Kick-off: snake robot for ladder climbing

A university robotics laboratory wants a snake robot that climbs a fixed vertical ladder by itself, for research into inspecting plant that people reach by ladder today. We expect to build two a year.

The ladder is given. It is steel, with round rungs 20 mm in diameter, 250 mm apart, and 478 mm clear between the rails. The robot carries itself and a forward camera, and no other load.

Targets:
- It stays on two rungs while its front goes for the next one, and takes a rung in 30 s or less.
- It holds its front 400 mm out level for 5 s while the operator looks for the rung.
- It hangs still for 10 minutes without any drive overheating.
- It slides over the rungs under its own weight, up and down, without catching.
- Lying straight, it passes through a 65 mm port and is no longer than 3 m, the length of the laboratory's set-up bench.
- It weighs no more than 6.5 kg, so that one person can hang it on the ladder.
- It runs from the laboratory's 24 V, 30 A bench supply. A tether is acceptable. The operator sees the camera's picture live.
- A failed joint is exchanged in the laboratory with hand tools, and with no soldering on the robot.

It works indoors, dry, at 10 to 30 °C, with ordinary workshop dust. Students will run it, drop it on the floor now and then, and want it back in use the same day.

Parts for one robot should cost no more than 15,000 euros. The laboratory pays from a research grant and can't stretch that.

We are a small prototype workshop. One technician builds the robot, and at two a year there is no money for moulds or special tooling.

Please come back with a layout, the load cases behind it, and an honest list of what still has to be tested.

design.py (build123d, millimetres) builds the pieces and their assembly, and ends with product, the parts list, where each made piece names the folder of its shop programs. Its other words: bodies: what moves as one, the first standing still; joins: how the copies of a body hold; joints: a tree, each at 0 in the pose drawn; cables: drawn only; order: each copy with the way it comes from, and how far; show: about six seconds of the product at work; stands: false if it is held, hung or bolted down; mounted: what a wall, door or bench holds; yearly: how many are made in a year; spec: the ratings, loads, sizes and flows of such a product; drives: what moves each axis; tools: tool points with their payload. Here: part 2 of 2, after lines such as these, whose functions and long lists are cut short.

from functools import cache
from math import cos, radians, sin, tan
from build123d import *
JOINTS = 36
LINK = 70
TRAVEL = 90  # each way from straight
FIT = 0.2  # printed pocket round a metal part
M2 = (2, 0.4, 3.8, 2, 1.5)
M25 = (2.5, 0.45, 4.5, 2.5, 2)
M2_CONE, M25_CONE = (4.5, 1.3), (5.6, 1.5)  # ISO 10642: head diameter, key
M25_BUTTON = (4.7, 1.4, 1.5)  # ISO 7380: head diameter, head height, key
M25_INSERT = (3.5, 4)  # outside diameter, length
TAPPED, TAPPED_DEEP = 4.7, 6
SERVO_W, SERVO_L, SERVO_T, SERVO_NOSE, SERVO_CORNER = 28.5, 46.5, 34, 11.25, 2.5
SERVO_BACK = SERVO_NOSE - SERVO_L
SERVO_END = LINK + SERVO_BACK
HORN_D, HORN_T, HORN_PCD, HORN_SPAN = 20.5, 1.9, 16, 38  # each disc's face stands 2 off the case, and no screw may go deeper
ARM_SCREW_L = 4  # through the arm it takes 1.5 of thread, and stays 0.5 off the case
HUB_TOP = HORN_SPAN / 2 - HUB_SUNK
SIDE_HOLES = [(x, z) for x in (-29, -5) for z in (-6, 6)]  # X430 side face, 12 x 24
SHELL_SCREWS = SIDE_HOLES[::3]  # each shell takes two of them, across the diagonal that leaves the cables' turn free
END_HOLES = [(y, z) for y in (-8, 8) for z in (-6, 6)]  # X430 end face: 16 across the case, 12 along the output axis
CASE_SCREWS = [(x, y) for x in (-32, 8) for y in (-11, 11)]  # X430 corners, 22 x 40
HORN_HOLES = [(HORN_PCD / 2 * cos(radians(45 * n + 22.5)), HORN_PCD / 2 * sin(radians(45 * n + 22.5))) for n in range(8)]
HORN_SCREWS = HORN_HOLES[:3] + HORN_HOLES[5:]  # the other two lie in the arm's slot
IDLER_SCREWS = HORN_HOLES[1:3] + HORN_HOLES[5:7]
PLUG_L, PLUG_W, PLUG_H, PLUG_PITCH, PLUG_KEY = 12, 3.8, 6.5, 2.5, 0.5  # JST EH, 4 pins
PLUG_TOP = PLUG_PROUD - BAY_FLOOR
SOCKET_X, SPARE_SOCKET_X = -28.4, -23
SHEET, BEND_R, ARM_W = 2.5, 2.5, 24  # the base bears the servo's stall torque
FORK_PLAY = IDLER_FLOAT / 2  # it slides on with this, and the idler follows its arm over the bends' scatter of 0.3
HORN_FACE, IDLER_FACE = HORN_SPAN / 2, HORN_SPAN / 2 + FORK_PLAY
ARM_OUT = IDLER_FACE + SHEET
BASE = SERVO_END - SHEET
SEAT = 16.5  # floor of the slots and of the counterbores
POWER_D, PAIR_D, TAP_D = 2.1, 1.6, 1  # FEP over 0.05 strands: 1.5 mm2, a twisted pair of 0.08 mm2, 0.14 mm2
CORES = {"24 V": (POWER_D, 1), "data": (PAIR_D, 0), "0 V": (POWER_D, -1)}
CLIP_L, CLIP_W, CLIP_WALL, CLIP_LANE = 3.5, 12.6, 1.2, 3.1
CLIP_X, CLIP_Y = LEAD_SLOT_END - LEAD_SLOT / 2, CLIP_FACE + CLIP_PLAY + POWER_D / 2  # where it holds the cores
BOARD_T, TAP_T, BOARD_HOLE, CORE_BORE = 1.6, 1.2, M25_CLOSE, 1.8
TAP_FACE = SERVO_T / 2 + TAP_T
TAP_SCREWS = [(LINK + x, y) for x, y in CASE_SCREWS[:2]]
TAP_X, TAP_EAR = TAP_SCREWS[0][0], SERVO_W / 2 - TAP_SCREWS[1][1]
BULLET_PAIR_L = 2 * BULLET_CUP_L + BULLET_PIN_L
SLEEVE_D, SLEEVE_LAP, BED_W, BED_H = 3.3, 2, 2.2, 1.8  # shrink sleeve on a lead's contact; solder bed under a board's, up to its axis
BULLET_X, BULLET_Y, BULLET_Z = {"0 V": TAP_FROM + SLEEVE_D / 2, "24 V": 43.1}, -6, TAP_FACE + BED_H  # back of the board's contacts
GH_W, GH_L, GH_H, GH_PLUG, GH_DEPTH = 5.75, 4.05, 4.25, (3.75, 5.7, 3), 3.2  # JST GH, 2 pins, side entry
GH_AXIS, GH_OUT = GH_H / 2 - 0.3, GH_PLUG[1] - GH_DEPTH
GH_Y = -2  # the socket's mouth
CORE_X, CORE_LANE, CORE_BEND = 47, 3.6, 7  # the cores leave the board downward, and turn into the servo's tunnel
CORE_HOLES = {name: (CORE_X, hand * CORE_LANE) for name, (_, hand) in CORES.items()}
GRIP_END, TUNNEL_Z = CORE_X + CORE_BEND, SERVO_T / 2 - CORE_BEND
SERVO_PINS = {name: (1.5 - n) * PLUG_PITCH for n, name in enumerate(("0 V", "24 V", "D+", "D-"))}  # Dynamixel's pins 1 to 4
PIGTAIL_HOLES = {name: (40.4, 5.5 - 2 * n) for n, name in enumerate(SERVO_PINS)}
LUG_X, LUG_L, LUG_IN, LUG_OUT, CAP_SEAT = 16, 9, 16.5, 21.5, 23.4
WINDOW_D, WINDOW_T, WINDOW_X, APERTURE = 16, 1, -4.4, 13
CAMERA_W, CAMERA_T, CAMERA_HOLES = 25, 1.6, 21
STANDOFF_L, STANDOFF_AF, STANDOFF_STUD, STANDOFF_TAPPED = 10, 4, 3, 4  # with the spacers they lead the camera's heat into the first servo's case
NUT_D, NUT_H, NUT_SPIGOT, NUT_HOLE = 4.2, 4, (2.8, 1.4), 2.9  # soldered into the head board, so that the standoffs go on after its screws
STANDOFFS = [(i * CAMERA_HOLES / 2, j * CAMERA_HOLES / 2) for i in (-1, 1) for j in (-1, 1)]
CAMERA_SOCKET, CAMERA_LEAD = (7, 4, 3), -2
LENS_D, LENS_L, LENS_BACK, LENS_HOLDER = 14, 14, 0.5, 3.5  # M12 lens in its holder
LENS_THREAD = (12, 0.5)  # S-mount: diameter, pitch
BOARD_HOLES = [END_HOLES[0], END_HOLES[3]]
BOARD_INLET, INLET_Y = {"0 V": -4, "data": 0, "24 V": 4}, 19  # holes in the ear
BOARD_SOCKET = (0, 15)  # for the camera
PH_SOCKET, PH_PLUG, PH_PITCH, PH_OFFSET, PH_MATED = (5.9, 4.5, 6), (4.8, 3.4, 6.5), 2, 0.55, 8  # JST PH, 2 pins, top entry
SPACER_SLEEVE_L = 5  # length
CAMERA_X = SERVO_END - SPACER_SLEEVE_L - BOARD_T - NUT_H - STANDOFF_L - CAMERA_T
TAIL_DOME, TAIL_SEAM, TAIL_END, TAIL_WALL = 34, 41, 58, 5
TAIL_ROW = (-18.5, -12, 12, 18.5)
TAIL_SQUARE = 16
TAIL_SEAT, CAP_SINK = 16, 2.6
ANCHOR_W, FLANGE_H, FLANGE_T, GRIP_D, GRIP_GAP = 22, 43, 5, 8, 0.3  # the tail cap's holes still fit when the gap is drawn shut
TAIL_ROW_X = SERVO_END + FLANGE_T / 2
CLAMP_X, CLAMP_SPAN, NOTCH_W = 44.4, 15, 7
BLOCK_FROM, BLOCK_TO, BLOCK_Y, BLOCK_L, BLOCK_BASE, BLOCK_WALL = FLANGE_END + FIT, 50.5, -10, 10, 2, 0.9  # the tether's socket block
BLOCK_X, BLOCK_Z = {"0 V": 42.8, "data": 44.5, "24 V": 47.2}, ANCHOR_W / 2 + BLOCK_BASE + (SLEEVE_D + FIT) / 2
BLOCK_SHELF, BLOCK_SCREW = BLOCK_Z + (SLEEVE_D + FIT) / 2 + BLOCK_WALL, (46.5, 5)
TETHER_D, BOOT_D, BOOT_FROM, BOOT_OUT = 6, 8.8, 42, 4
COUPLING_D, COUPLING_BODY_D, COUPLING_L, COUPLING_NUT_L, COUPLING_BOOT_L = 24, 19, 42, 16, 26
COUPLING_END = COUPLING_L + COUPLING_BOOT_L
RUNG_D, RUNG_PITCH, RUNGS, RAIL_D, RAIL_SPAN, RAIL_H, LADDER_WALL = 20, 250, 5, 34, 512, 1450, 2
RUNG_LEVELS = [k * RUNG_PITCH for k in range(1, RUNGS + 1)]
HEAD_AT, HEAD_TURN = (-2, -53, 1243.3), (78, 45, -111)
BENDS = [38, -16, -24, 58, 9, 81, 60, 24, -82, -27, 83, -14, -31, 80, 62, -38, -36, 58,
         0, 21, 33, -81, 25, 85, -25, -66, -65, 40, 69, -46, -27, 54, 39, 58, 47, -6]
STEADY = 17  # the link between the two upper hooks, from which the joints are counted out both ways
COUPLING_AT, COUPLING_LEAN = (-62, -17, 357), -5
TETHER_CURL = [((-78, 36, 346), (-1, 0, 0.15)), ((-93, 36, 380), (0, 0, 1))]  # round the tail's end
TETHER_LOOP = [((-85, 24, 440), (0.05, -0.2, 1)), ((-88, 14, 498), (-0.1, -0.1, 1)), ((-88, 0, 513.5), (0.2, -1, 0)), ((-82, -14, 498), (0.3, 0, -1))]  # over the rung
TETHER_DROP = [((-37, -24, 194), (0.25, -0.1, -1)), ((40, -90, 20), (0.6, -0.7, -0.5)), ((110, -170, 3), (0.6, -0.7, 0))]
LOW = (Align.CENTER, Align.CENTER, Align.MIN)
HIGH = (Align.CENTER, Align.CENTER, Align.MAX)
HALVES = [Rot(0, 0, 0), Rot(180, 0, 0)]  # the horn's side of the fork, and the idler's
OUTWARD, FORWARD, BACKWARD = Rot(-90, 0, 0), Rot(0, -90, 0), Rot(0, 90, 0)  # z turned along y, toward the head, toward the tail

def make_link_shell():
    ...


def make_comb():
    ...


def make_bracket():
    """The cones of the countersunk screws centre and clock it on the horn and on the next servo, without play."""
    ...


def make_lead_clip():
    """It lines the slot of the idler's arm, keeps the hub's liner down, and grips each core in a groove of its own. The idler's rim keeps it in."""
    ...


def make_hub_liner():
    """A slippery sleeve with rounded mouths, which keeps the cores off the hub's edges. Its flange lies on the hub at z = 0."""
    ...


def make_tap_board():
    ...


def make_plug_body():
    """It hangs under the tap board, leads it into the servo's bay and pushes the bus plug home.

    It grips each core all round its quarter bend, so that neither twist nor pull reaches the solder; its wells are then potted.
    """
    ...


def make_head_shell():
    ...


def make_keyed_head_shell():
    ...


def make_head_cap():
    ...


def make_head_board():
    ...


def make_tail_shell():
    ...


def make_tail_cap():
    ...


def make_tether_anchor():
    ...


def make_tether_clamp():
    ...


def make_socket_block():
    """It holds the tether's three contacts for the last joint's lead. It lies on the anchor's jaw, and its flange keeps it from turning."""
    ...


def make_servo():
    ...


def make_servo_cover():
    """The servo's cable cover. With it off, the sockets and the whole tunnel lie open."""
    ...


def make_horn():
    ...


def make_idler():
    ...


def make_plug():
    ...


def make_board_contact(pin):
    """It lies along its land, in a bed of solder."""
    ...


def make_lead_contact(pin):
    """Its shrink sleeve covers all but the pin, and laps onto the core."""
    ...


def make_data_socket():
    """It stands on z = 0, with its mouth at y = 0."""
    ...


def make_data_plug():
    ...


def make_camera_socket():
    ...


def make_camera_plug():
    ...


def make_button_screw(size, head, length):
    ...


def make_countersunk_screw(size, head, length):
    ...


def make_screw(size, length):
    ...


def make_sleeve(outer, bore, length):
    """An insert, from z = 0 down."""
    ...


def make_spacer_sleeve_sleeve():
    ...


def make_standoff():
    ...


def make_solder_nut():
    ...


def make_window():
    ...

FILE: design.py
def make_camera():
    with BuildPart() as camera:
        with BuildSketch():
            RectangleRounded(CAMERA_W, CAMERA_W, 2)
            with GridLocations(CAMERA_HOLES, CAMERA_HOLES, 2, 2):
                Circle(M2[0] / 2 + 0.1, mode=Mode.SUBTRACT)
        extrude(amount=-CAMERA_T)
        Box(LENS_D, LENS_D, LENS_HOLDER, align=LOW)
        Cylinder(LENS_THREAD[0] / 2, LENS_HOLDER, align=LOW, mode=Mode.SUBTRACT)
        with Locations((0, CAMERA_LEAD - CAMERA_SOCKET[1] / 2, -CAMERA_T)):  # socket of its lead
            Box(*CAMERA_SOCKET, align=HIGH)
    return camera.part


def make_lens():
    """The camera's own lens. Once the camera is fixed it is screwed in, focused, and locked with a drop of lacquer."""
    with BuildPart() as lens:
        with Locations((0, 0, LENS_L)):
            Cylinder(LENS_THREAD[0] / 2, LENS_L - LENS_BACK, align=HIGH)
            Cylinder(LENS_D / 2, 3, align=HIGH)
    return lens.part


def make_boot():
    with BuildPart() as boot:
        with BuildSketch(Plane.XY):
            Polygon((BOOT_FROM, TETHER_D / 2), (TAIL_END + BOOT_OUT, TETHER_D / 2), (TAIL_END + BOOT_OUT, TETHER_D / 2 + 0.6), (TAIL_END, BOOT_D / 2), (BOOT_FROM, BOOT_D / 2), align=None)
        revolve(axis=Axis.X)
    return boot.part


def make_coupling():
    """The mated pair of the tether's connector: two shells with their boots, and the ribbed ring that locks them."""
    body_r, end = COUPLING_BODY_D / 2, COUPLING_END
    with BuildPart() as coupling:
        with BuildSketch(Plane.XZ):
            Polygon((0, 0), (body_r, 0), (body_r, COUPLING_L - 6), (body_r + 1.5, COUPLING_L - 6), (body_r + 1.5, COUPLING_L), (TETHER_D, COUPLING_L), (TETHER_D / 2 + 1, end), (0, end), align=None)
            mirror(about=Plane.XZ)
        revolve(axis=Axis.Z)
        Cylinder(COUPLING_D / 2 - 1, COUPLING_NUT_L)
        with Locations(*[(0, 0, k * (COUPLING_NUT_L - 3) / 2) for k in (-1, 0, 1)]):
            Cylinder(COUPLING_D / 2, 3)
        Hole(TETHER_D / 2)  # the cables' way to the contacts
    return coupling.part


# The ladder that it climbs


def make_rung():
    with BuildPart() as rung:
        with BuildSketch(Plane.YZ):
            Circle(RUNG_D / 2)
            Circle(RUNG_D / 2 - LADDER_WALL, mode=Mode.SUBTRACT)
        extrude(amount=RAIL_SPAN / 2, both=True)
    return rung.part


def make_rail():
    with BuildPart() as rail:
        Cylinder(RAIL_D / 2, RAIL_H, align=LOW)
        Cylinder(RAIL_D / 2 - LADDER_WALL, RAIL_H - LADDER_WALL, align=LOW, mode=Mode.SUBTRACT)
        with Locations(Plane.YZ), Locations(*[(0, z) for z in RUNG_LEVELS]):
            Cylinder(RUNG_D / 2, RAIL_D, align=LOW, mode=Mode.SUBTRACT)
    return rail.part


# The chain. Link 0 is the head and link 36 the tail; servo k sits in link k - 1 and turns link k.
FRAMES = [Pos(HEAD_AT) * Rot(HEAD_TURN) * Pos(-LINK, 0, 0)]
for bend in BENDS:
    FRAMES.append(FRAMES[-1] * Pos(LINK, 0, 0) * Rot(0, 0, bend) * Rot(90, 0, 0))
HEAD, TAIL, FORKS, MIDDLE = FRAMES[0], FRAMES[-1], FRAMES[1:], FRAMES[1:-1]
SERVOS = [frame * Pos(LINK, 0, 0) for frame in FRAMES[:-1]]
BACKS = [frame * HALVES[1] for frame in FRAMES]  # turned over, for the harness
TAPS = BACKS[:-1]
# Where the sockets for the lead from the link before stand on each link: on its tap board, or in the tail's socket block
SOCKETS = [{**{name: back * Pos(x, BULLET_Y, BULLET_Z) * OUTWARD for name, x in BULLET_X.items()}, "data": back * Pos(TAP_X, GH_Y, TAP_FACE)} for back in TAPS]
SOCKETS.append({**{name: BACKS[-1] * Pos(BLOCK_X[name], BLOCK_Y + SLEEVE_LAP, BLOCK_Z) * OUTWARD for name in BULLET_X},
                "data": BACKS[-1] * Pos(BLOCK_X["data"], BLOCK_Y + BLOCK_L, BLOCK_SHELF)})
MATED = Pos(0, 0, BULLET_PAIR_L) * HALVES[1]
FACING = Plane((0, 0, 0), x_dir=(0, -1, 0), z_dir=(-1, 0, 0)).location  # a board that looks ahead
BOARD = HEAD * Pos(SERVO_END - SPACER_SLEEVE_L, 0, 0) * FACING
PH = BOARD * Pos(BOARD_SOCKET[0], BOARD_SOCKET[1] - PH_OFFSET, BOARD_T)
CAMERA = HEAD * Pos(CAMERA_X, 0, 0) * FACING
COUPLING = Pos(COUPLING_AT) * Rot(0, COUPLING_LEAN, 0)

if __name__ == "__main__":
    servo, servo_cover, horn, idler, plug = make_servo(), make_servo_cover(), make_horn(), make_idler(), make_plug()
    bracket, comb, link_shell, tail_shell = make_bracket(), make_comb(), make_link_shell(), make_tail_shell()
    lead_clip, hub_liner, tap_board, plug_body = make_lead_clip(), make_hub_liner(), make_tap_board(), make_plug_body()
    power_socket, power_plug = make_board_contact(pin=False), make_lead_contact(pin=True)
    return_pin, return_plug = make_board_contact(pin=True), make_lead_contact(pin=False)
    data_socket, data_plug = make_data_socket(), make_data_plug()
    m2x5, idler_screw, tap_screw = make_screw(M2, 5), make_screw(M2, ARM_SCREW_L), make_button_screw(M25, M25_BUTTON, 4)
    m25x5, m25x6, m25x10, m25x16 = [make_screw(M25, length) for length in (5, 6, 10, 16)]
    horn_screw, base_screw = make_countersunk_screw(M2, M2_CONE, ARM_SCREW_L), make_countersunk_screw(M25, M25_CONE, 6)
    standoff, solder_nut, cap_insert = make_standoff(), make_solder_nut(), make_sleeve(M25_INSERT[0], M25[0], M25_INSERT[1])
    spacer = make_spacer_sleeve_sleeve()
    rung, rail = make_rung(), make_rail()
    assembly = Compound(children=[
        *[place * servo for place in SERVOS],  # Servo
        *[place * servo_cover for place in SERVOS],  # Servo cover
        *[frame * OUTWARD * horn for frame in FORKS],  # Horn
        *[back * Pos(0, FORK_PLAY, 0) * OUTWARD * idler for back in BACKS[1:]],  # Idler
        *[back * Pos(LINK, 0, HUB_TOP) * hub_liner for back in TAPS],  # Hub liner
        *[place * Pos(SOCKET_X, 0, PLUG_H - PLUG_TOP) * plug for place in SERVOS],  # Bus plug
        *[back * plug_body for back in TAPS],  # Plug body
        *[back * Pos(0, 0, SERVO_T / 2) * tap_board for back in TAPS],  # Tap board
        *[back * Pos(x, y, TAP_FACE) * tap_screw for back in TAPS for x, y in TAP_SCREWS],  # Tap screw
        *[places["24 V"] * power_socket for places in SOCKETS[:-1]],  # Power socket
        *[places["0 V"] * return_pin for places in SOCKETS[:-1]],  # Return pin
        *[places["data"] * data_socket for places in SOCKETS[:-1]],  # Data socket
        *[places["24 V"] * MATED * power_plug for places in SOCKETS],  # Power plug
        *[places["0 V"] * MATED * return_plug for places in SOCKETS],  # Return plug
        *[places["data"] * data_plug for places in SOCKETS],  # Data plug
        *[frame * bracket for frame in FORKS],  # Bracket
        *[frame * Pos(BASE, y, z) * FORWARD * base_screw for frame in FORKS for y, z in END_HOLES],  # Base screw
        *[frame * Pos(x, HORN_FACE + SHEET, z) * OUTWARD * horn_screw for frame in FORKS for x, z in HORN_SCREWS],  # Horn screw
        *[back * Pos(x, ARM_OUT, z) * OUTWARD * idler_screw for back in BACKS[1:] for x, z in IDLER_SCREWS],  # Idler screw
        *[back * lead_clip for back in BACKS[1:]],  # Lead clip
        *[frame * comb for frame in FORKS],  # Comb
        *[frame * half * link_shell for frame in MIDDLE for half in HALVES],  # Link shell
        *[place * half * Pos(x, SEAT, z) * OUTWARD * m25x5 for place in SERVOS for half in HALVES for x, z in SHELL_SCREWS],  # Shell screw
        HEAD * make_keyed_head_shell(),  # Keyed head shell-1
        HEAD * HALVES[1] * make_head_shell(),  # Head shell-1
        *[HEAD * half * Pos(LUG_X, LUG_OUT, 0) * OUTWARD * cap_insert for half in HALVES],  # Cap insert
        *[HEAD * half * Pos(LUG_X, CAP_SEAT, 0) * OUTWARD * m25x6 for half in HALVES],  # Head screw
        HEAD * make_head_cap(),  # Head cap-1
        HEAD * Pos(WINDOW_X, 0, 0) * FORWARD * make_window(),  # Window-1
        CAMERA * make_camera(),  # Camera-1
        CAMERA * make_lens(),  # Lens-1
        *[CAMERA * Pos(x, y, 0) * m2x5 for x, y in STANDOFFS],  # Camera screw
        *[BOARD * Pos(x, y, BOARD_T + NUT_H) * standoff for x, y in STANDOFFS],  # Standoff
        *[BOARD * Pos(x, y, BOARD_T) * solder_nut for x, y in STANDOFFS],  # Solder nut
        BOARD * make_head_board(),  # Head board-1
        PH * make_camera_socket(),  # Camera socket-1
        PH * make_camera_plug(),  # Camera plug-1
        *[BOARD * Pos(x, y, -SPACER_SLEEVE_L) * spacer for x, y in BOARD_HOLES],  # Board spacer
        *[BOARD * Pos(x, y, BOARD_T) * m25x10 for x, y in BOARD_HOLES],  # Board screw
        TAIL * make_tether_anchor(),  # Tether anchor-1
        TAIL * HALVES[1] * make_tether_clamp(),  # Tether clamp-1
        *[TAIL * Pos(CLAMP_X, way * CLAMP_SPAN / 2, ANCHOR_W / 2) * m25x16 for way in (-1, 1)],  # Clamp screw
        TAIL * make_boot(),  # Boot-1
        BACKS[-1] * make_socket_block(),  # Socket block-1
        BACKS[-1] * Pos(*BLOCK_SCREW, ANCHOR_W / 2 + BLOCK_BASE) * base_screw,  # Block screw-1
        SOCKETS[-1]["24 V"] * make_lead_contact(pin=False),  # Tether socket-1
        SOCKETS[-1]["0 V"] * make_lead_contact(pin=True),  # Tether pin-1
        SOCKETS[-1]["data"] * make_data_socket(),  # Tether data socket-1
        *[TAIL * half * tail_shell for half in HALVES],  # Tail shell
        *[TAIL * half * Pos(TAIL_ROW_X, TAIL_SEAT, z) * OUTWARD * m25x10 for half in HALVES for z in TAIL_ROW],  # Tail screw
        TAIL * make_tail_cap(),  # Tail cap-1
        *[TAIL * Pos(TAIL_END - CAP_SINK, 0, 0) * BACKWARD * hole * m25x6 for hole in GridLocations(TAIL_SQUARE, TAIL_SQUARE, 2, 2).locations],  # End screw
        COUPLING * make_coupling(),  # Tether connector-1
        *[Pos(0, 0, z) * rung for z in RUNG_LEVELS],  # Ladder rung
        *[Rot(0, 0, turn) * Pos(-RAIL_SPAN / 2, 0, 0) * rail for turn in (0, 180)],  # Ladder rail
    ])


def at(frame, *point):
    return list((frame * Pos(*point)).position)


def way(frame, *direction):
    return list(((frame * Pos(*direction)).position - frame.position).normalized())


def copies(name, count, k):
    """The k-th set of count copies."""
    return [f"{name}-{count * (k - 1) + n + 1}" for n in range(count)]


HEAD_SHELLS = ["Keyed head shell-1", "Head shell-1"]
PLUGS, TAP_SOCKETS = ("Power plug", "Return plug", "Data plug"), ("Power socket", "Return pin", "Data socket")
TETHER_SOCKETS = ["Tether socket-1", "Tether pin-1", "Tether data socket-1"]


def link(k):
    """All that moves with link k."""
    fork = [*[f"{name}-{k}" for name in ("Horn", "Idler", "Bracket", "Lead clip", "Comb")],
            *copies("Base screw", len(END_HOLES), k), *copies("Horn screw", len(HORN_SCREWS), k), *copies("Idler screw", len(IDLER_SCREWS), k)]
    drive = [*[f"{name}-{k + 1}" for name in ("Servo", "Servo cover", "Hub liner", "Bus plug", "Plug body", "Tap board", *TAP_SOCKETS, *PLUGS)],
             *copies("Tap screw", 2, k + 1), *copies("Shell screw", 4, k + 1)]
    if k == 0:
        return [*drive, *HEAD_SHELLS, *copies("Cap insert", 2, 1), *copies("Head screw", 2, 1), "Head cap-1", "Window-1", "Camera-1",
                *copies("Standoff", 4, 1), *copies("Camera screw", 4, 1), "Head board-1", *copies("Board spacer", 2, 1), *copies("Board screw", 2, 1),
                *copies("Solder nut", 4, 1), "Lens-1", "Camera socket-1", "Camera plug-1"]
    if k == JOINTS:
        return [*fork, "Tether anchor-1", "Tether clamp-1", *copies("Clamp screw", 2, 1), "Boot-1", *copies("Tail shell", 2, 1), *copies("Tail screw", 8, 1),
                "Tail cap-1", *copies("End screw", 4, 1), "Socket block-1", "Block screw-1", *TETHER_SOCKETS, *[f"{name}-{k + 1}" for name in PLUGS]]
    return [*fork, *drive, *copies("Link shell", 2, k)]


def body(k):
    return {0: "head", JOINTS: "tail"}.get(k, f"link {k}")


def axis(k):
    return f"{'pitch' if k % 2 else 'yaw'} {k}"


def hinge(k):
    """Joint k; a positive turn adds to its bend, on either side of the steady link."""
    on, moves, sense = (k, k - 1, -1) if k <= STEADY else (k - 1, k, 1)
    return {"name": axis(k), "type": "hinge", "on": body(on), "moves": body(moves), "at": at(FRAMES[k], 0, 0, 0), "axis": way(FRAMES[k], 0, sense, 0),
            "range": [-TRAVEL - BENDS[k - 1], TRAVEL - BENDS[k - 1]]}


def thread(size, start, end):
    return {"male": False, "d": size[0], "pitch": size[1], "from": list(start), "to": list(end)}


SIDEWAYS = {"@link 26": (18, -60), "Link shell-66": (24, 60), "Shell screw-115": (16, 40)}  # straight out, and across


def put(names, frame, direction, travel):
    if names[0] in SIDEWAYS:
        out, across = SIDEWAYS[names[0]]
        return {"put": names, "path": [[out * c for c in way(frame, *direction)], [across * c for c in way(frame, 0, 0, 1)]]}
    return {"put": names, "from": way(frame, *direction), "travel": travel}


def both_sides(name, count, k, frame, travel):
    names = copies(name, 2 * count, k)
    return [put(names[:count], frame, (0, 1, 0), travel), put(names[count:], frame, (0, -1, 0), travel)]


def servo_steps(k):
    """A joint's lead comes finished and tested from its jig, with a plug at each end; nothing is soldered on the robot.

    With the servo's cover off, its servo end is gripped by the board, pushed into the open socket and screwed down. Its three small
    plugs go straight through the cover's hub and the liner, one by one, and the cover closes over the cores. It comes out the same way.
    """
    back, up, down = BACKS[k - 1], (0, 0, 1), (0, 0, -1)
    plug = [{"put": [f"Tap board-{k}"]}, put([f"{name}-{k}" for name in TAP_SOCKETS], back, up, 5), put([f"Plug body-{k}"], back, down, 5), put([f"Bus plug-{k}"], back, down, 5)]
    return [{"put": [f"Servo-{k}", f"Horn-{k}"]}, {"group": f"tap {k}", "steps": plug}, put([f"@tap {k}"], back, up, 15), put(copies("Tap screw", 2, k), back, up, 8),
            put([f"Servo cover-{k}", f"Idler-{k}"], back, up, 10), put([f"Hub liner-{k}"], back, up, 8)]


def plug_steps(k):
    """The data plug comes down behind the board's screw, and then goes in."""
    back = BACKS[k - 1]
    return [put([f"Power plug-{k}", f"Return plug-{k}"], back, (0, 1, 0), 28),
            {"put": [f"Data plug-{k}"], "path": [[(GH_DEPTH + FIT) * c for c in way(back, 0, 1, 0)], [8 * c for c in way(back, 0, 0, 1)]]}]


def anchor_steps():
    """The tether comes with cap and boot slipped on, and with its contacts glued in the socket block."""
    back, up = BACKS[-1], (0, 0, 1)
    block = [{"put": ["Socket block-1"]}, put(TETHER_SOCKETS[:2], back, (0, -1, 0), 14), put(TETHER_SOCKETS[2:], back, up, 5)]
    return [{"put": ["Tether anchor-1"]}, put(["Boot-1"], TAIL, up, 28), put(["Tether clamp-1"], TAIL, up, 24), put(copies("Clamp screw", 2, 1), TAIL, up, 28),
            {"group": "socket block", "steps": block}, put(["@socket block"], back, up, 12), put(["Block screw-1"], back, up, 16)]


def link_steps(k):
    """A fork is screwed to its module and slid onto the horn's boss before it; the lead, which stands out of the hub, passes down the slot.

    It is screwed to horn and idler, the lead is snapped into its clip and plugged in, and only then is the link covered.
    Later, a shell comes off on its own once the next joint is bent 30 degrees away from it.
    """
    frame = FRAMES[k]
    core = servo_steps(k + 1) if k < JOINTS else anchor_steps()
    core += [put([f"Bracket-{k}"], frame, (-1, 0, 0), 5), put(copies("Base screw", len(END_HOLES), k), frame, (-1, 0, 0), 52),
             put([f"Lead clip-{k}"], frame, (-1, 0, 0), 37), put([f"Comb-{k}"], frame, (-1, 0, 0), 47)]
    steps = [{"group": body(k), "steps": core}, put([f"@{body(k)}"], frame, (1, 0, 0), 39),
             put(copies("Horn screw", len(HORN_SCREWS), k), frame, (0, 1, 0), 8), put(copies("Idler screw", len(IDLER_SCREWS), k), frame, (0, -1, 0), 8),
             *plug_steps(k + 1)]
    if k < JOINTS:
        return steps + both_sides("Link shell", 1, k, frame, 24) + both_sides("Shell screw", 2, k + 1, frame, 16)
    return steps + both_sides("Tail shell", 1, 1, frame, 24) + both_sides("Tail screw", 4, 1, frame, 20) + [
        put(["Tail cap-1"], frame, (1, 0, 0), 22), put(copies("End screw", 4, 1), frame, (1, 0, 0), 10)]


HEAD_STEPS = [
    *servo_steps(1), {"group": "head board", "steps": [
        {"put": ["Head board-1"]}, put(["Camera socket-1"], HEAD, (-1, 0, 0), 5), put(copies("Solder nut", 4, 1), HEAD, (-1, 0, 0), 5)]},
    put(copies("Board spacer", 2, 1), HEAD, (-1, 0, 0), 5), put(["@head board"], HEAD, (-1, 0, 0), 5), put(copies("Board screw", 2, 1), HEAD, (-1, 0, 0), 12),
    put(copies("Standoff", 4, 1), HEAD, (-1, 0, 0), 8), put(["Camera plug-1"], HEAD, (-1, 0, 0), 14), put(["Camera-1"], HEAD, (-1, 0, 0), 5),
    put(copies("Camera screw", 4, 1), HEAD, (-1, 0, 0), 10), put(["Lens-1"], HEAD, (-1, 0, 0), 5),
    *plug_steps(1), put(HEAD_SHELLS[:1], HEAD, (0, 1, 0), 24), put(HEAD_SHELLS[1:], HEAD, (0, -1, 0), 24), *both_sides("Cap insert", 1, 1, HEAD, 10), *both_sides("Shell screw", 2, 1, HEAD, 16),
    {"group": "camera cap", "steps": [{"put": ["Head cap-1"]}, put(["Window-1"], HEAD, (-1, 0, 0), 4)]},
    put(["@camera cap"], HEAD, (-1, 0, 0), 24), *both_sides("Head screw", 1, 1, HEAD, 10)]
LAST_STEPS = [
    {"put": ["Tether connector-1"], "from": [0, -1, 0], "travel": COUPLING_D}, {"put": copies("Ladder rung", RUNGS, 1), "from": [1, 0, 0], "travel": RAIL_SPAN},
    {"put": ["Ladder rail-1"], "from": [-1, 0, 0], "travel": RAIL_D}, {"put": ["Ladder rail-2"], "from": [1, 0, 0], "travel": RAIL_D}]


def route(k, points):
    """A cable's points and directions on link k, given in its turned frame."""
    return [[body(k), at(BACKS[k], *point), way(BACKS[k], *direction)] for point, direction in points]


def lead(d, colour, points):
    return {"d": d, "finish": colour, "through": points}


ALONG, BACK, DOWN, ACROSS = (1, 0, 0), (-1, 0, 0), (0, 0, -1), (0, -1, 0)
COLOURS = {"24 V": "red plastic", "0 V": "black plastic", "data": "white plastic", "D+": "white plastic", "D-": "blue plastic"}
# How a core lies in the tunnel, in the hub and on the arm, from the servo's axis, each place in a frame that has turned by none, half
# and all of the bend. One row each for a right angle away from its side, the straight joint, and a right angle toward its side
POWER_LIES = [[((-8.8, 3.4, 10.2), (1, -0.1, 0.1)), ((-0.3, 1.4, 16.5), (0.5, -0.05, 1)), ((9.5, 3.1, 22.9), (1, 0.15, 0.15))],
              [((-8.6, 3.6, 9.7), (1, -0.15, 0)), ((-0.9, 1.1, 16.1), (0.2, -0.05, 1)), ((7.4, 3.5, 23.2), (1, 0.1, 0))],
              [((-7.7, 2.7, 9.8), (1, -0.5, 0)), ((-1.1, 0.7, 16.3), (0.15, -0.05, 1)), ((6.8, 2.7, 23.2), (1, 0.4, 0))]]
PAIR_LIES = [[((-7.2, 1.1, 9.5), (1, 0.1, -0.05)), ((1, -0.2, 16.1), (0.15, -0.25, 1)), ((9.9, -0.2, 23.4), (1, 0.05, -0.05))],
             [((-7.7, 0, 9.5), (1, 0, -0.15)), ((1, 0, 16.2), (0.15, 0, 1)), ((8.8, 0, 23.4), (1, 0, -0.05))],
             [((-7.2, -1.1, 9.5), (1, -0.1, -0.05)), ((1, 0.2, 16.1), (0.15, 0.25, 1)), ((9.9, 0.2, 23.4), (1, -0.05, -0.05))]]
# Each core's quarter turn to its plug, from the clip, from the head board and in the tail; and the tether's cores from their jacket to
# the socket block
TURNS = {"24 V": [((33.8, 23, -0.2), (1, -0.1, 0.75)), ((40.4, 20.8, 12), (0.4, -0.45, 1))],
         "data": [((29, 23.3, 1.8), (1, 0, 0.45)), ((38.5, 20.2, 12.8), (0.35, -0.65, 1)), ((39, 10.8, 21), (-0.15, -1, 0.15))],
         "0 V": [((28.4, 23.2, 4.4), (1, 0, 0.4)), ((34.7, 20.3, 13.2), (0.05, -0.6, 1))]}
HEAD_TURNS = {"24 V": [((38.2, 21, 3.4), (0.15, 0, 1)), ((41.4, 16.7, 15.5), (0.35, -0.35, 1))],
              "data": [((36.4, 21, 5.2), (0.35, 0.25, 1)), ((38.6, 20, 13.4), (0.15, -0.6, 1)), ((38.8, 10.5, 21.2), (-0.2, -1, 0.2))],
              "0 V": [((35.9, 19.5, 7.6), (0.55, 0.1, 1)), ((35.8, 18.1, 15.7), (-0.55, -0.55, 1))]}
TAIL_TURNS = {"24 V": [((33.3, 22.6, -2.8), (1, -0.25, 0.15)), ((43.4, 19.3, 3.5), (0.75, -0.35, 1))],
              "data": [((33.1, 22.3, 0.4), (1, -0.25, 0.15)), ((43.2, 17.2, 6.1), (0.6, -0.6, 1)), ((45, 11.1, 15.2), (-0.05, -1, 1))],
              "0 V": [((33.3, 22.7, 3.8), (1, -0.2, -0.1)), ((42.1, 18.1, 7.5), (0.4, -0.75, 1))]}
IN_JACKET = {"24 V": (-0.3, -1.2), "data": (1.3, 0), "0 V": (-0.3, 1.2)}
TETHER_TURNS = {"24 V": [((37.1, -7.8, -2.3), (0, -1, -0.05)), ((42.5, -19.4, 0.8), (1, -0.8, 1)), ((47.1, -18.2, 11.1), (0.1, 0.9, 1))],
                "data": [((35.7, -7.2, -0.9), (-0.05, -1, -0.05)), ((42.3, -19.5, 4.2), (0.65, -0.2, 1)), ((45.3, -14.3, 16), (-0.1, 1, 0.85))],
                "0 V": [((36, -7.6, 1.2), (-0.15, -1, -0.05)), ((40.1, -18, 3.9), (0.85, -0.6, 1)), ((43.2, -16.7, 12.1), (0.05, 0.95, 1))]}

def crossing(k, name):
    """A core of joint k: round the bend in its plug body, along the servo's tunnel, through the liner, and along the arm to the clip.

    It lies free for 41 mm between the two grips, at every bend: the three pass the hub close round the axis, where the outer one
    lies flatter and the inner one steeper. 39.5 to 42.5 mm would lie there without a bend under three diameters.
    """
    hand = CORES[name][1]
    flip, rows = (hand, POWER_LIES) if hand else (1, PAIR_LIES)
    turn = -flip * BENDS[k - 1] / TRAVEL
    shares = (turn * (turn - 1) / 2, 1 - turn ** 2, turn * (turn + 1) / 2)
    free = []
    for n, places in enumerate(zip(*rows)):
        frame = BACKS[k - 1] * Pos(LINK, 0, 0) * Rot(0, 0, -BENDS[k - 1] * n / 2)
        point, direction = [sum((share * Vector(x, flip * y, z) for share, (x, y, z) in zip(shares, column)), Vector()) for column in zip(*places)]
        free.append([body(k if n else k - 1), at(frame, *point), way(frame, *direction)])
    return [*route(k - 1, [((*CORE_HOLES[name], SERVO_T / 2), DOWN), ((GRIP_END, hand * CORE_LANE, TUNNEL_Z), ALONG)]), *free,
            *route(k, [((CLIP_X + end * CLIP_L / 2, CLIP_Y, -hand * CLIP_LANE), ALONG) for end in (-1, 1)])]


def plug_end(k, name):
    """Into the back of the plug on link k."""
    if name == "data":
        return [[body(k), at(SOCKETS[k][name], 0, GH_OUT, GH_AXIS), way(BACKS[k], *ACROSS)]]
    return [[body(k), at(SOCKETS[k][name], 0, 0, BULLET_PAIR_L + z), way(BACKS[k], *ACROSS)] for z in (SLEEVE_LAP, 0)]


def onward(k, name):
    """From the clip of link k to its plug."""
    return route(k, (TURNS if k < JOINTS else TAIL_TURNS)[name]) + plug_end(k, name)


def pigtail(k, name):
    """From the tap board to its contact in the bus plug, in two like arcs inside the plug body."""
    start, end = Vector(*PIGTAIL_HOLES[name], SERVO_T / 2), Vector(LINK + SOCKET_X, SERVO_PINS[name], PLUG_TOP)
    chord = (end - start).normalized()
    return route(k, [(start, DOWN), ((start + end) / 2, 2 * chord.dot(Vector(DOWN)) * chord - Vector(DOWN)), (end, DOWN)])


def head_core(name):
    return route(0, [((SERVO_END - SPACER_SLEEVE_L, INLET_Y, -BOARD_INLET[name]), ALONG), *HEAD_TURNS[name]]) + plug_end(0, name)


def tether_core(name):
    """Out of the jacket, through the anchor's notch, and into the back of its contact in the socket block."""
    ends = [(0, -GH_L, GH_AXIS)] if name == "data" else [(0, 0, -SLEEVE_LAP), (0, 0, 0)]
    return route(JOINTS, [((CLAMP_X, *IN_JACKET[name]), BACK), *TETHER_TURNS[name]]) + [[body(JOINTS), at(SOCKETS[-1][name], *end), way(BACKS[-1], 0, 1, 0)] for end in ends]


def in_coupling(z):
    return ["connector", at(COUPLING, 0, 0, z), way(COUPLING, 0, 0, -1)]


def camera_core(name, y):
    """The camera's own lead, 20 mm long. It leaves its plug beside the camera's edge, and runs along the camera's back."""
    plug, run = SERVO_END - SPACER_SLEEVE_L - BOARD_T - PH_MATED, CAMERA_X + CAMERA_T + CAMERA_SOCKET[2] / 2
    return route(0, [((plug, y, -BOARD_SOCKET[1]), BACK), *[((run, y, z), (0, 0, 1)) for z in (plug - run - BOARD_SOCKET[1], -CAMERA_LEAD)]])


#   Tether, 2 x 1.5 mm2 > socket block > the lead of joint 36, 2 x 1.5 mm2 > its tap board > the lead of joint 35, and so on to the head board.
#   24 V has a barrel on the live side and 0 V a pin, so that they cannot be crossed. A link's closed shell stops each before it is half out.
# Servos 1 to 36: each hangs on its own tap board, 0.7 A at stall, limited to 0.5 A by the controller, through a 2 A fuse and 3 A contacts, one wire to a contact.
#   Each holds its motor's H-bridge, its encoder and its current and heat sensors, and has no brake.
#   RS485 comes down the tether's twisted pair, and from board to board through the latching GH plugs; the head board ends it with 120 ohms.
# Rail: 5 V, 0.24 A, from the head board's fused converter > keyed PH plug > two cores > camera.
#   The head board's mounting lands are on 0 V: its spacers are the one place where the frame is joined to it.
CABLES = [
    *[lead(d, COLOURS[name], crossing(k, name) + onward(k, name)) for k in range(1, JOINTS + 1) for name, (d, _) in CORES.items()],
    *[lead(TAP_D, COLOURS[name], pigtail(k, name)) for k in range(JOINTS) for name in SERVO_PINS],
    *[lead(d, COLOURS[name], core(name)) for core in (head_core, tether_core) for name, (d, _) in CORES.items()],
    *[lead(TAP_D, COLOURS[name], camera_core(name, y)) for name, y in (("24 V", -PH_PITCH / 2), ("0 V", PH_PITCH / 2))],
    lead(TETHER_D, "#4a4744 rubber", [*route(JOINTS, [((x, 0, 0), ALONG) for x in (CLAMP_X, TAIL_END + BOOT_OUT)]), *[[body(JOINTS), *point] for point in TETHER_CURL],
                                      *[[body(STEADY), *point] for point in TETHER_LOOP], *[in_coupling(z) for z in (COUPLING_END, 0, -COUPLING_END)],
                                      *[[body(STEADY), *point] for point in TETHER_DROP]]),
]

# Taking the next rung, as each joint's bend, step by step: the upper loop feeds the head over the top rung, while the body passes
# through the hook below and draws the tail off the lowest rung, three
# times as fast; here the steady link keeps its place
STRIDE = [
    [38, -19, -25, 60, 19, 74, 57, 20, -79, -22, 83, -9, -35, 79, 67, -39, -34, 60, 0, 22, 35, -80, 24, 83, -28, -66, -62, 39, 68, -45, -33, 56, 41, 52, 44, -6],
    [40, -22, -26, 60, 26, 72, 60, 17, -74, -20, 85, -6, -37, 82, 68, -39, -33, 60, 1, 23, 38, -79, 21, 81, -31, -69, -61, 36, 67, -46, -38, 59, 43, 47, 40, -6],
    [42, -26, -28, 58, 34, 65, 59, 18, -74, -16, 82, -2, -42, 79, 73, -40, -30, 62, -1, 22, 41, -78, 18, 82, -32, -72, -59, 35, 66, -46, -42, 60, 45, 42, 36, -7],
    [48, -31, -28, 60, 34, 61, 49, 19, -69, -14, 88, -3, -49, 78, 73, -41, -28, 64, -1, 20, 45, -79, 17, 84, -36, -70, -57, 35, 66, -44, -42, 63, 48, 37, 30, -10],
    [54, -50, -37, 69, 39, 53, 42, 17, -69, -13, 86, 0, -52, 78, 69, -42, -27, 64, -2, 19, 49, -77, 15, 87, -41, -71, -55, 35, 66, -42, -43, 65, 54, 30, 24, -14],
    [47, -85, -46, 71, 34, 7, 15, 14, -73, -12, 87, 24, -56, 82, 63, -44, -30, 62, 0, 14, 44, -69, -2, 86, -47, -74, -40, 38, 70, -36, -35, 55, 58, -24, -1, -22],
    [37, -82, -51, 77, 30, -17, -3, 16, -71, -13, 87, 36, -64, 80, 64, -45, -29, 62, 0, 14, 36, -65, -5, 86, -53, -73, -25, 42, 72, -34, -34, 48, 52, -45, -16, -30],
    [18, -72, -58, 85, 30, -24, -20, 34, -64, -14, 87, 56, -68, 78, 67, -44, -28, 62, -1, 17, 27, -63, -10, 84, -54, -72, -10, 39, 80, -36, -37, 40, 45, -55, -29, -19],
    [0, -63, -59, 84, 41, -25, -26, 50, -47, -20, 87, 72, -67, 67, 74, -42, -28, 61, 0, 20, 20, -59, -15, 82, -54, -76, 6, 32, 85, -37, -42, 31, 45, -55, -32, -6],
]


def stride_step(before, bends):
    """All joints arrive together, and the fastest turns at less than half of the servo's speed."""
    seconds = 0.4 + max(abs(a - b) for a, b in zip(before, bends)) / 70
    return {"move": {axis(k + 1): bend - BENDS[k] for k, bend in enumerate(bends)}, "seconds": round(seconds, 2), "steady": True}


DANGLE = {"name": "dangling connector", "type": "hinge", "on": body(STEADY), "moves": "connector", "at": at(COUPLING, 0, 0, COUPLING_END), "axis": [0, 1, 0], "slack": True}
SERVO = "bus servo Dynamixel XH430-V350-R with horn and hollow idler, 24 V 0.7 A, 353.5:1, RS485, 4096-count absolute encoder"
CAMERA_UNIT = "board camera 25 x 25 with M12 lens and 5.8 GHz video sender, 5 V 1.2 W"
BULLET = "2 mm gold-plated bullet connector, 20 A, 30 A peak:"
HORN_THREADS = [thread(M2, (x, y, HORN_SPAN / 2), (x, y, HORN_SPAN / 2 - HORN_T)) for x, y in HORN_HOLES]
SERVO_THREADS = [*[thread(M25, (x, s * SERVO_W / 2, z), (x, s * (SERVO_W / 2 - TAPPED), z)) for s in (-1, 1) for x, z in SIDE_HOLES],
                 *[thread(M25, (SERVO_BACK, y, z), (SERVO_BACK + TAPPED, y, z)) for y, z in END_HOLES],
                 *[thread(M25, (x, y, -SERVO_T / 2), (x, y, TAPPED - SERVO_T / 2)) for x, y in CASE_SCREWS]]
LADDER = {"material": "mild steel S235", "finish": "#85807b paint", "prop": True}
SHELL = {"material": "ABS", "finish": "#2b2a2a matt plastic"}

product = {
    "name": "Ladder-climbing snake robot",
    "yearly": 2,
    "pieces": {
        "Link shell": {"folder": "link_shell", **SHELL},
        "Comb": {"folder": "comb", **SHELL},
        "Head shell": {"folder": "head_shell", **SHELL},
        "Keyed head shell": {"folder": "keyed_head_shell", **SHELL},
        "Head cap": {"folder": "head_cap", **SHELL},
        "Tail shell": {"folder": "tail_shell", **SHELL},
        "Tail cap": {"folder": "tail_cap", **SHELL},
        "Bracket": {"folder": "bracket", "material": "aluminium 5052-H32", "finish": "anodised aluminium"},
        "Lead clip": {"folder": "lead_clip", "material": "PA12", "finish": "white plastic"},
        "Plug body": {"folder": "plug_body", "material": "PA12", "finish": "white plastic"},
        "Socket block": {"folder": "socket_block", "material": "PA12", "finish": "white plastic"},
        "Hub liner": {"folder": "hub_liner", "material": "PTFE", "finish": "white plastic"},
        "Tether anchor": {"folder": "tether_anchor", "material": "aluminium 6061-T6", "finish": "anodised aluminium"},
        "Tether clamp": {"folder": "tether_clamp", "material": "aluminium 6061-T6", "finish": "anodised aluminium"},
        "Head board": {"folder": "head_board", "material": "FR4", "finish": "green plastic"},
        "Tap board": {"folder": "tap_board", "material": "FR4", "finish": "green plastic"},
        "Servo": {"bought": SERVO, "material": "aluminium", "finish": "black paint", "grams": 76, "threads": SERVO_THREADS},
        "Servo cover": {"bought": SERVO, "material": "PA6", "finish": "black plastic", "grams": 2},
        "Horn": {"bought": SERVO, "material": "aluminium", "finish": "aluminium", "grams": 4, "threads": HORN_THREADS},
        "Idler": {"bought": SERVO, "material": "aluminium", "finish": "aluminium", "grams": 2.5, "threads": HORN_THREADS},
        "Bus plug": {"bought": "JST EHR-4 crimp plug, keyed, 3 A", "material": "PA6", "finish": "white plastic", "grams": 0.3},
        "Power socket": {"bought": f"{BULLET} barrel", "material": "brass", "finish": "gold", "grams": 0.35},
        "Return pin": {"bought": f"{BULLET} pin", "material": "brass", "finish": "gold", "grams": 0.35},
        "Power plug": {"bought": f"{BULLET} pin, in red shrink sleeve", "material": "brass", "finish": "red plastic", "grams": 0.35},
        "Return plug": {"bought": f"{BULLET} barrel, in black shrink sleeve", "material": "brass", "finish": "black plastic", "grams": 0.35},
        "Tether socket": {"bought": f"{BULLET} barrel, in red shrink sleeve", "material": "brass", "finish": "red plastic", "grams": 0.35},
        "Tether pin": {"bought": f"{BULLET} pin, in black shrink sleeve", "material": "brass", "finish": "black plastic", "grams": 0.35},
        "Tether data socket": {"bought": "in-line socket for JST GH, 2 pins", "material": "PA6", "finish": "white plastic", "grams": 0.1},
        "Camera socket": {"bought": "JST B2B-PH-K socket, 2 pins", "material": "PA6", "finish": "white plastic", "grams": 0.1},
        "Camera plug": {"bought": "JST PHR-2 crimp plug, keyed", "material": "PA6", "finish": "white plastic", "grams": 0.1},
        "Data socket": {"bought": "JST SM02B-GHS-TB socket, 2 pins", "material": "PA6", "finish": "white plastic", "grams": 0.1},
        "Data plug": {"bought": "JST GHR-02V-S crimp plug, keyed, latching", "material": "PA6", "finish": "white plastic", "grams": 0.1},
        "Camera": {"bought": CAMERA_UNIT, "material": "FR4", "finish": "black plastic", "grams": 6,
                   "threads": [thread(LENS_THREAD, (0, 0, LENS_HOLDER), (0, 0, 0))]},
        "Lens": {"bought": CAMERA_UNIT, "material": "aluminium", "finish": "black paint", "grams": 4,
                 "threads": [thread(LENS_THREAD, (0, 0, LENS_L / 2), (0, 0, LENS_BACK)) | {"male": True}]},
        "Window": {"bought": "glass window 16 x 1", "material": "glass", "finish": "clear", "grams": 0.5},
        "Boot": {"bought": "rubber cable boot for 6 mm cable", "material": "rubber", "finish": "black rubber", "grams": 0.7},
        "Tether connector": {"bought": "inline circular connector, mated pair, 2 x 30 A and 2 signal contacts", "material": "PA6", "finish": "#3d3a37 plastic", "grams": 55},
        "Board spacer": {"bought": "round spacer M2.5 x 5, bore 2.7, outside 5, aluminium", "material": "aluminium", "finish": "aluminium", "grams": 0.19},
        "Cap insert": {"bought": "INSERT M2.5x4"},
        "Standoff": {"bought": "male-female hexagon standoff M2 x 10 + 3, 4 across flats, brass", "material": "brass", "finish": "brass", "grams": 1.16,
                     "threads": [thread(M2, (0, 0, 0), (0, 0, -STANDOFF_STUD)) | {"male": True}, thread(M2, (0, 0, STANDOFF_L), (0, 0, STANDOFF_L - STANDOFF_TAPPED))]},
        "Solder nut": {"bought": "round solder-in spacer for circuit boards, M2 x 4, tinned brass", "material": "brass", "finish": "tin", "grams": 0.4,
                       "threads": [thread(M2, (0, 0, NUT_H), (0, 0, -NUT_SPIGOT[1]))]},
        # Every screw in metal has a dry thread-locking patch, since liquid locker crazes ABS; they are named as plain screws
        "Horn screw": {"bought": f"ISO10642 M2x{ARM_SCREW_L}", "finish": "blackened steel"},
        "Idler screw": {"bought": f"ISO4762 M2x{ARM_SCREW_L}", "finish": "blackened steel"},
        "Camera screw": {"bought": "ISO4762 M2x5", "finish": "blackened steel"},
        "Base screw": {"bought": "ISO10642 M2.5x6", "finish": "blackened steel"},
        "Block screw": {"bought": "ISO10642 M2.5x6", "finish": "blackened steel"},
        "Tap screw": {"bought": "ISO7380 M2.5x4", "finish": "blackened steel"},
        "Shell screw": {"bought": "ISO4762 M2.5x5", "finish": "blackened steel"},
        "Head screw": {"bought": "ISO4762 M2.5x6", "finish": "blackened steel"},
        "Board screw": {"bought": "ISO4762 M2.5x10", "finish": "stainless steel"},
        "Tail screw": {"bought": "ISO4762 M2.5x10", "finish": "stainless steel"},
        "End screw": {"bought": "ISO4762 M2.5x6", "finish": "stainless steel"},
        "Clamp screw": {"bought": "ISO4762 M2.5x16", "finish": "stainless steel"},
        "Ladder rung": {"bought": "rung of the fixed ladder that it climbs", **LADDER},
        "Ladder rail": {"bought": "rail of the fixed ladder that it climbs", **LADDER},
    },
    "bodies": {body(k): link(k) for k in sorted(range(JOINTS + 1), key=lambda k: k != STEADY)} | {"connector": ["Tether connector-1"]},
    "joins": [
        *[[f"{plug}-{k}", f"{socket}-{k}", "press"] for k in range(1, JOINTS + 1)
          for plug, socket in (("Bus plug", "Servo"), *zip(PLUGS, TAP_SOCKETS))],
        *[[f"{plug}-{JOINTS + 1}", socket, "press"] for plug, socket in zip(PLUGS, TETHER_SOCKETS)],
        ["Camera plug-1", "Camera socket-1", "press"],
        *[[f"{socket}-{k}", f"Tap board-{k}", "solder"] for k in range(1, JOINTS + 1) for socket in TAP_SOCKETS],
        *[[name, "Head board-1", "solder"] for name in ("Camera socket-1", *copies("Solder nut", 4, 1))],
        # potted with soft polyurethane, in which the bus plug can give toward its socket
        *[[f"{name}-{k}", f"Plug body-{k}", "glue"] for k in range(1, JOINTS + 1) for name in ("Tap board", "Bus plug")],
        *[[socket, "Socket block-1", "glue"] for socket in TETHER_SOCKETS],
        *[[insert, shell, "press"] for insert, shell in zip(copies("Cap insert", 2, 1), HEAD_SHELLS)],  # knurled and melted in
        ["Window-1", "Head cap-1", "glue"],
        ["Boot-1", "Tether clamp-1", "clamp"],  # between clamp and anchor, which squeeze it onto the tether's jacket
        *[[rung, rail, "weld"] for rung in copies("Ladder rung", RUNGS, 1) for rail in copies("Ladder rail", 2, 1)],
    ],
    "joints": [hinge(k) for k in [*range(STEADY, 0, -1), *range(STEADY + 1, JOINTS + 1)]] + [DANGLE],
    # Peak is what the current limit of 0.5 A leaves of the catalogue's stall torque, 3.3 N m at 0.7 A and 24 V; speed is its no-load
    # speed, and rated an estimate. Hanging as drawn asks 0.5 N m. Taking the
    # next rung asks 2.1 at most, for some seconds: 6.8 W, which warms the servo by 0.1 K a second. At 70 C the controller goes back to
    # the hanging pose, before the servo's own cut-out at 80. It holds six links straight out, and no more. Rungs or floor carry it all
    # along its body: the steady link is not fixed to anything, though it stands as the first body here
    # Each joint's zero is stored in its servo with the robot lying in a straight channel; the range's limits count from there.
    "drives": [{"joint": axis(k), "by": [f"Servo-{k}", f"Horn-{k}"], "rated": 0.8, "peak": 2.4, "speed": 186, "brake": False} for k in range(1, JOINTS + 1)],
    "tools": [{"on": "Head cap-1", "at": at(HEAD, WINDOW_X, 0, 0), "payload_kg": 0}],  # it carries only its own camera
    "cables": CABLES,
    "order": [*HEAD_STEPS, *[step for k in range(1, JOINTS + 1) for step in link_steps(k)], *LAST_STEPS],
    "show": [stride_step(before, bends) for before, bends in zip([BENDS, *STRIDE], STRIDE)],
    "stands": False,
    "mounted": copies("Ladder rail", 2, 1),
    "spec": {"grams": 5500, "volts": 24},
}
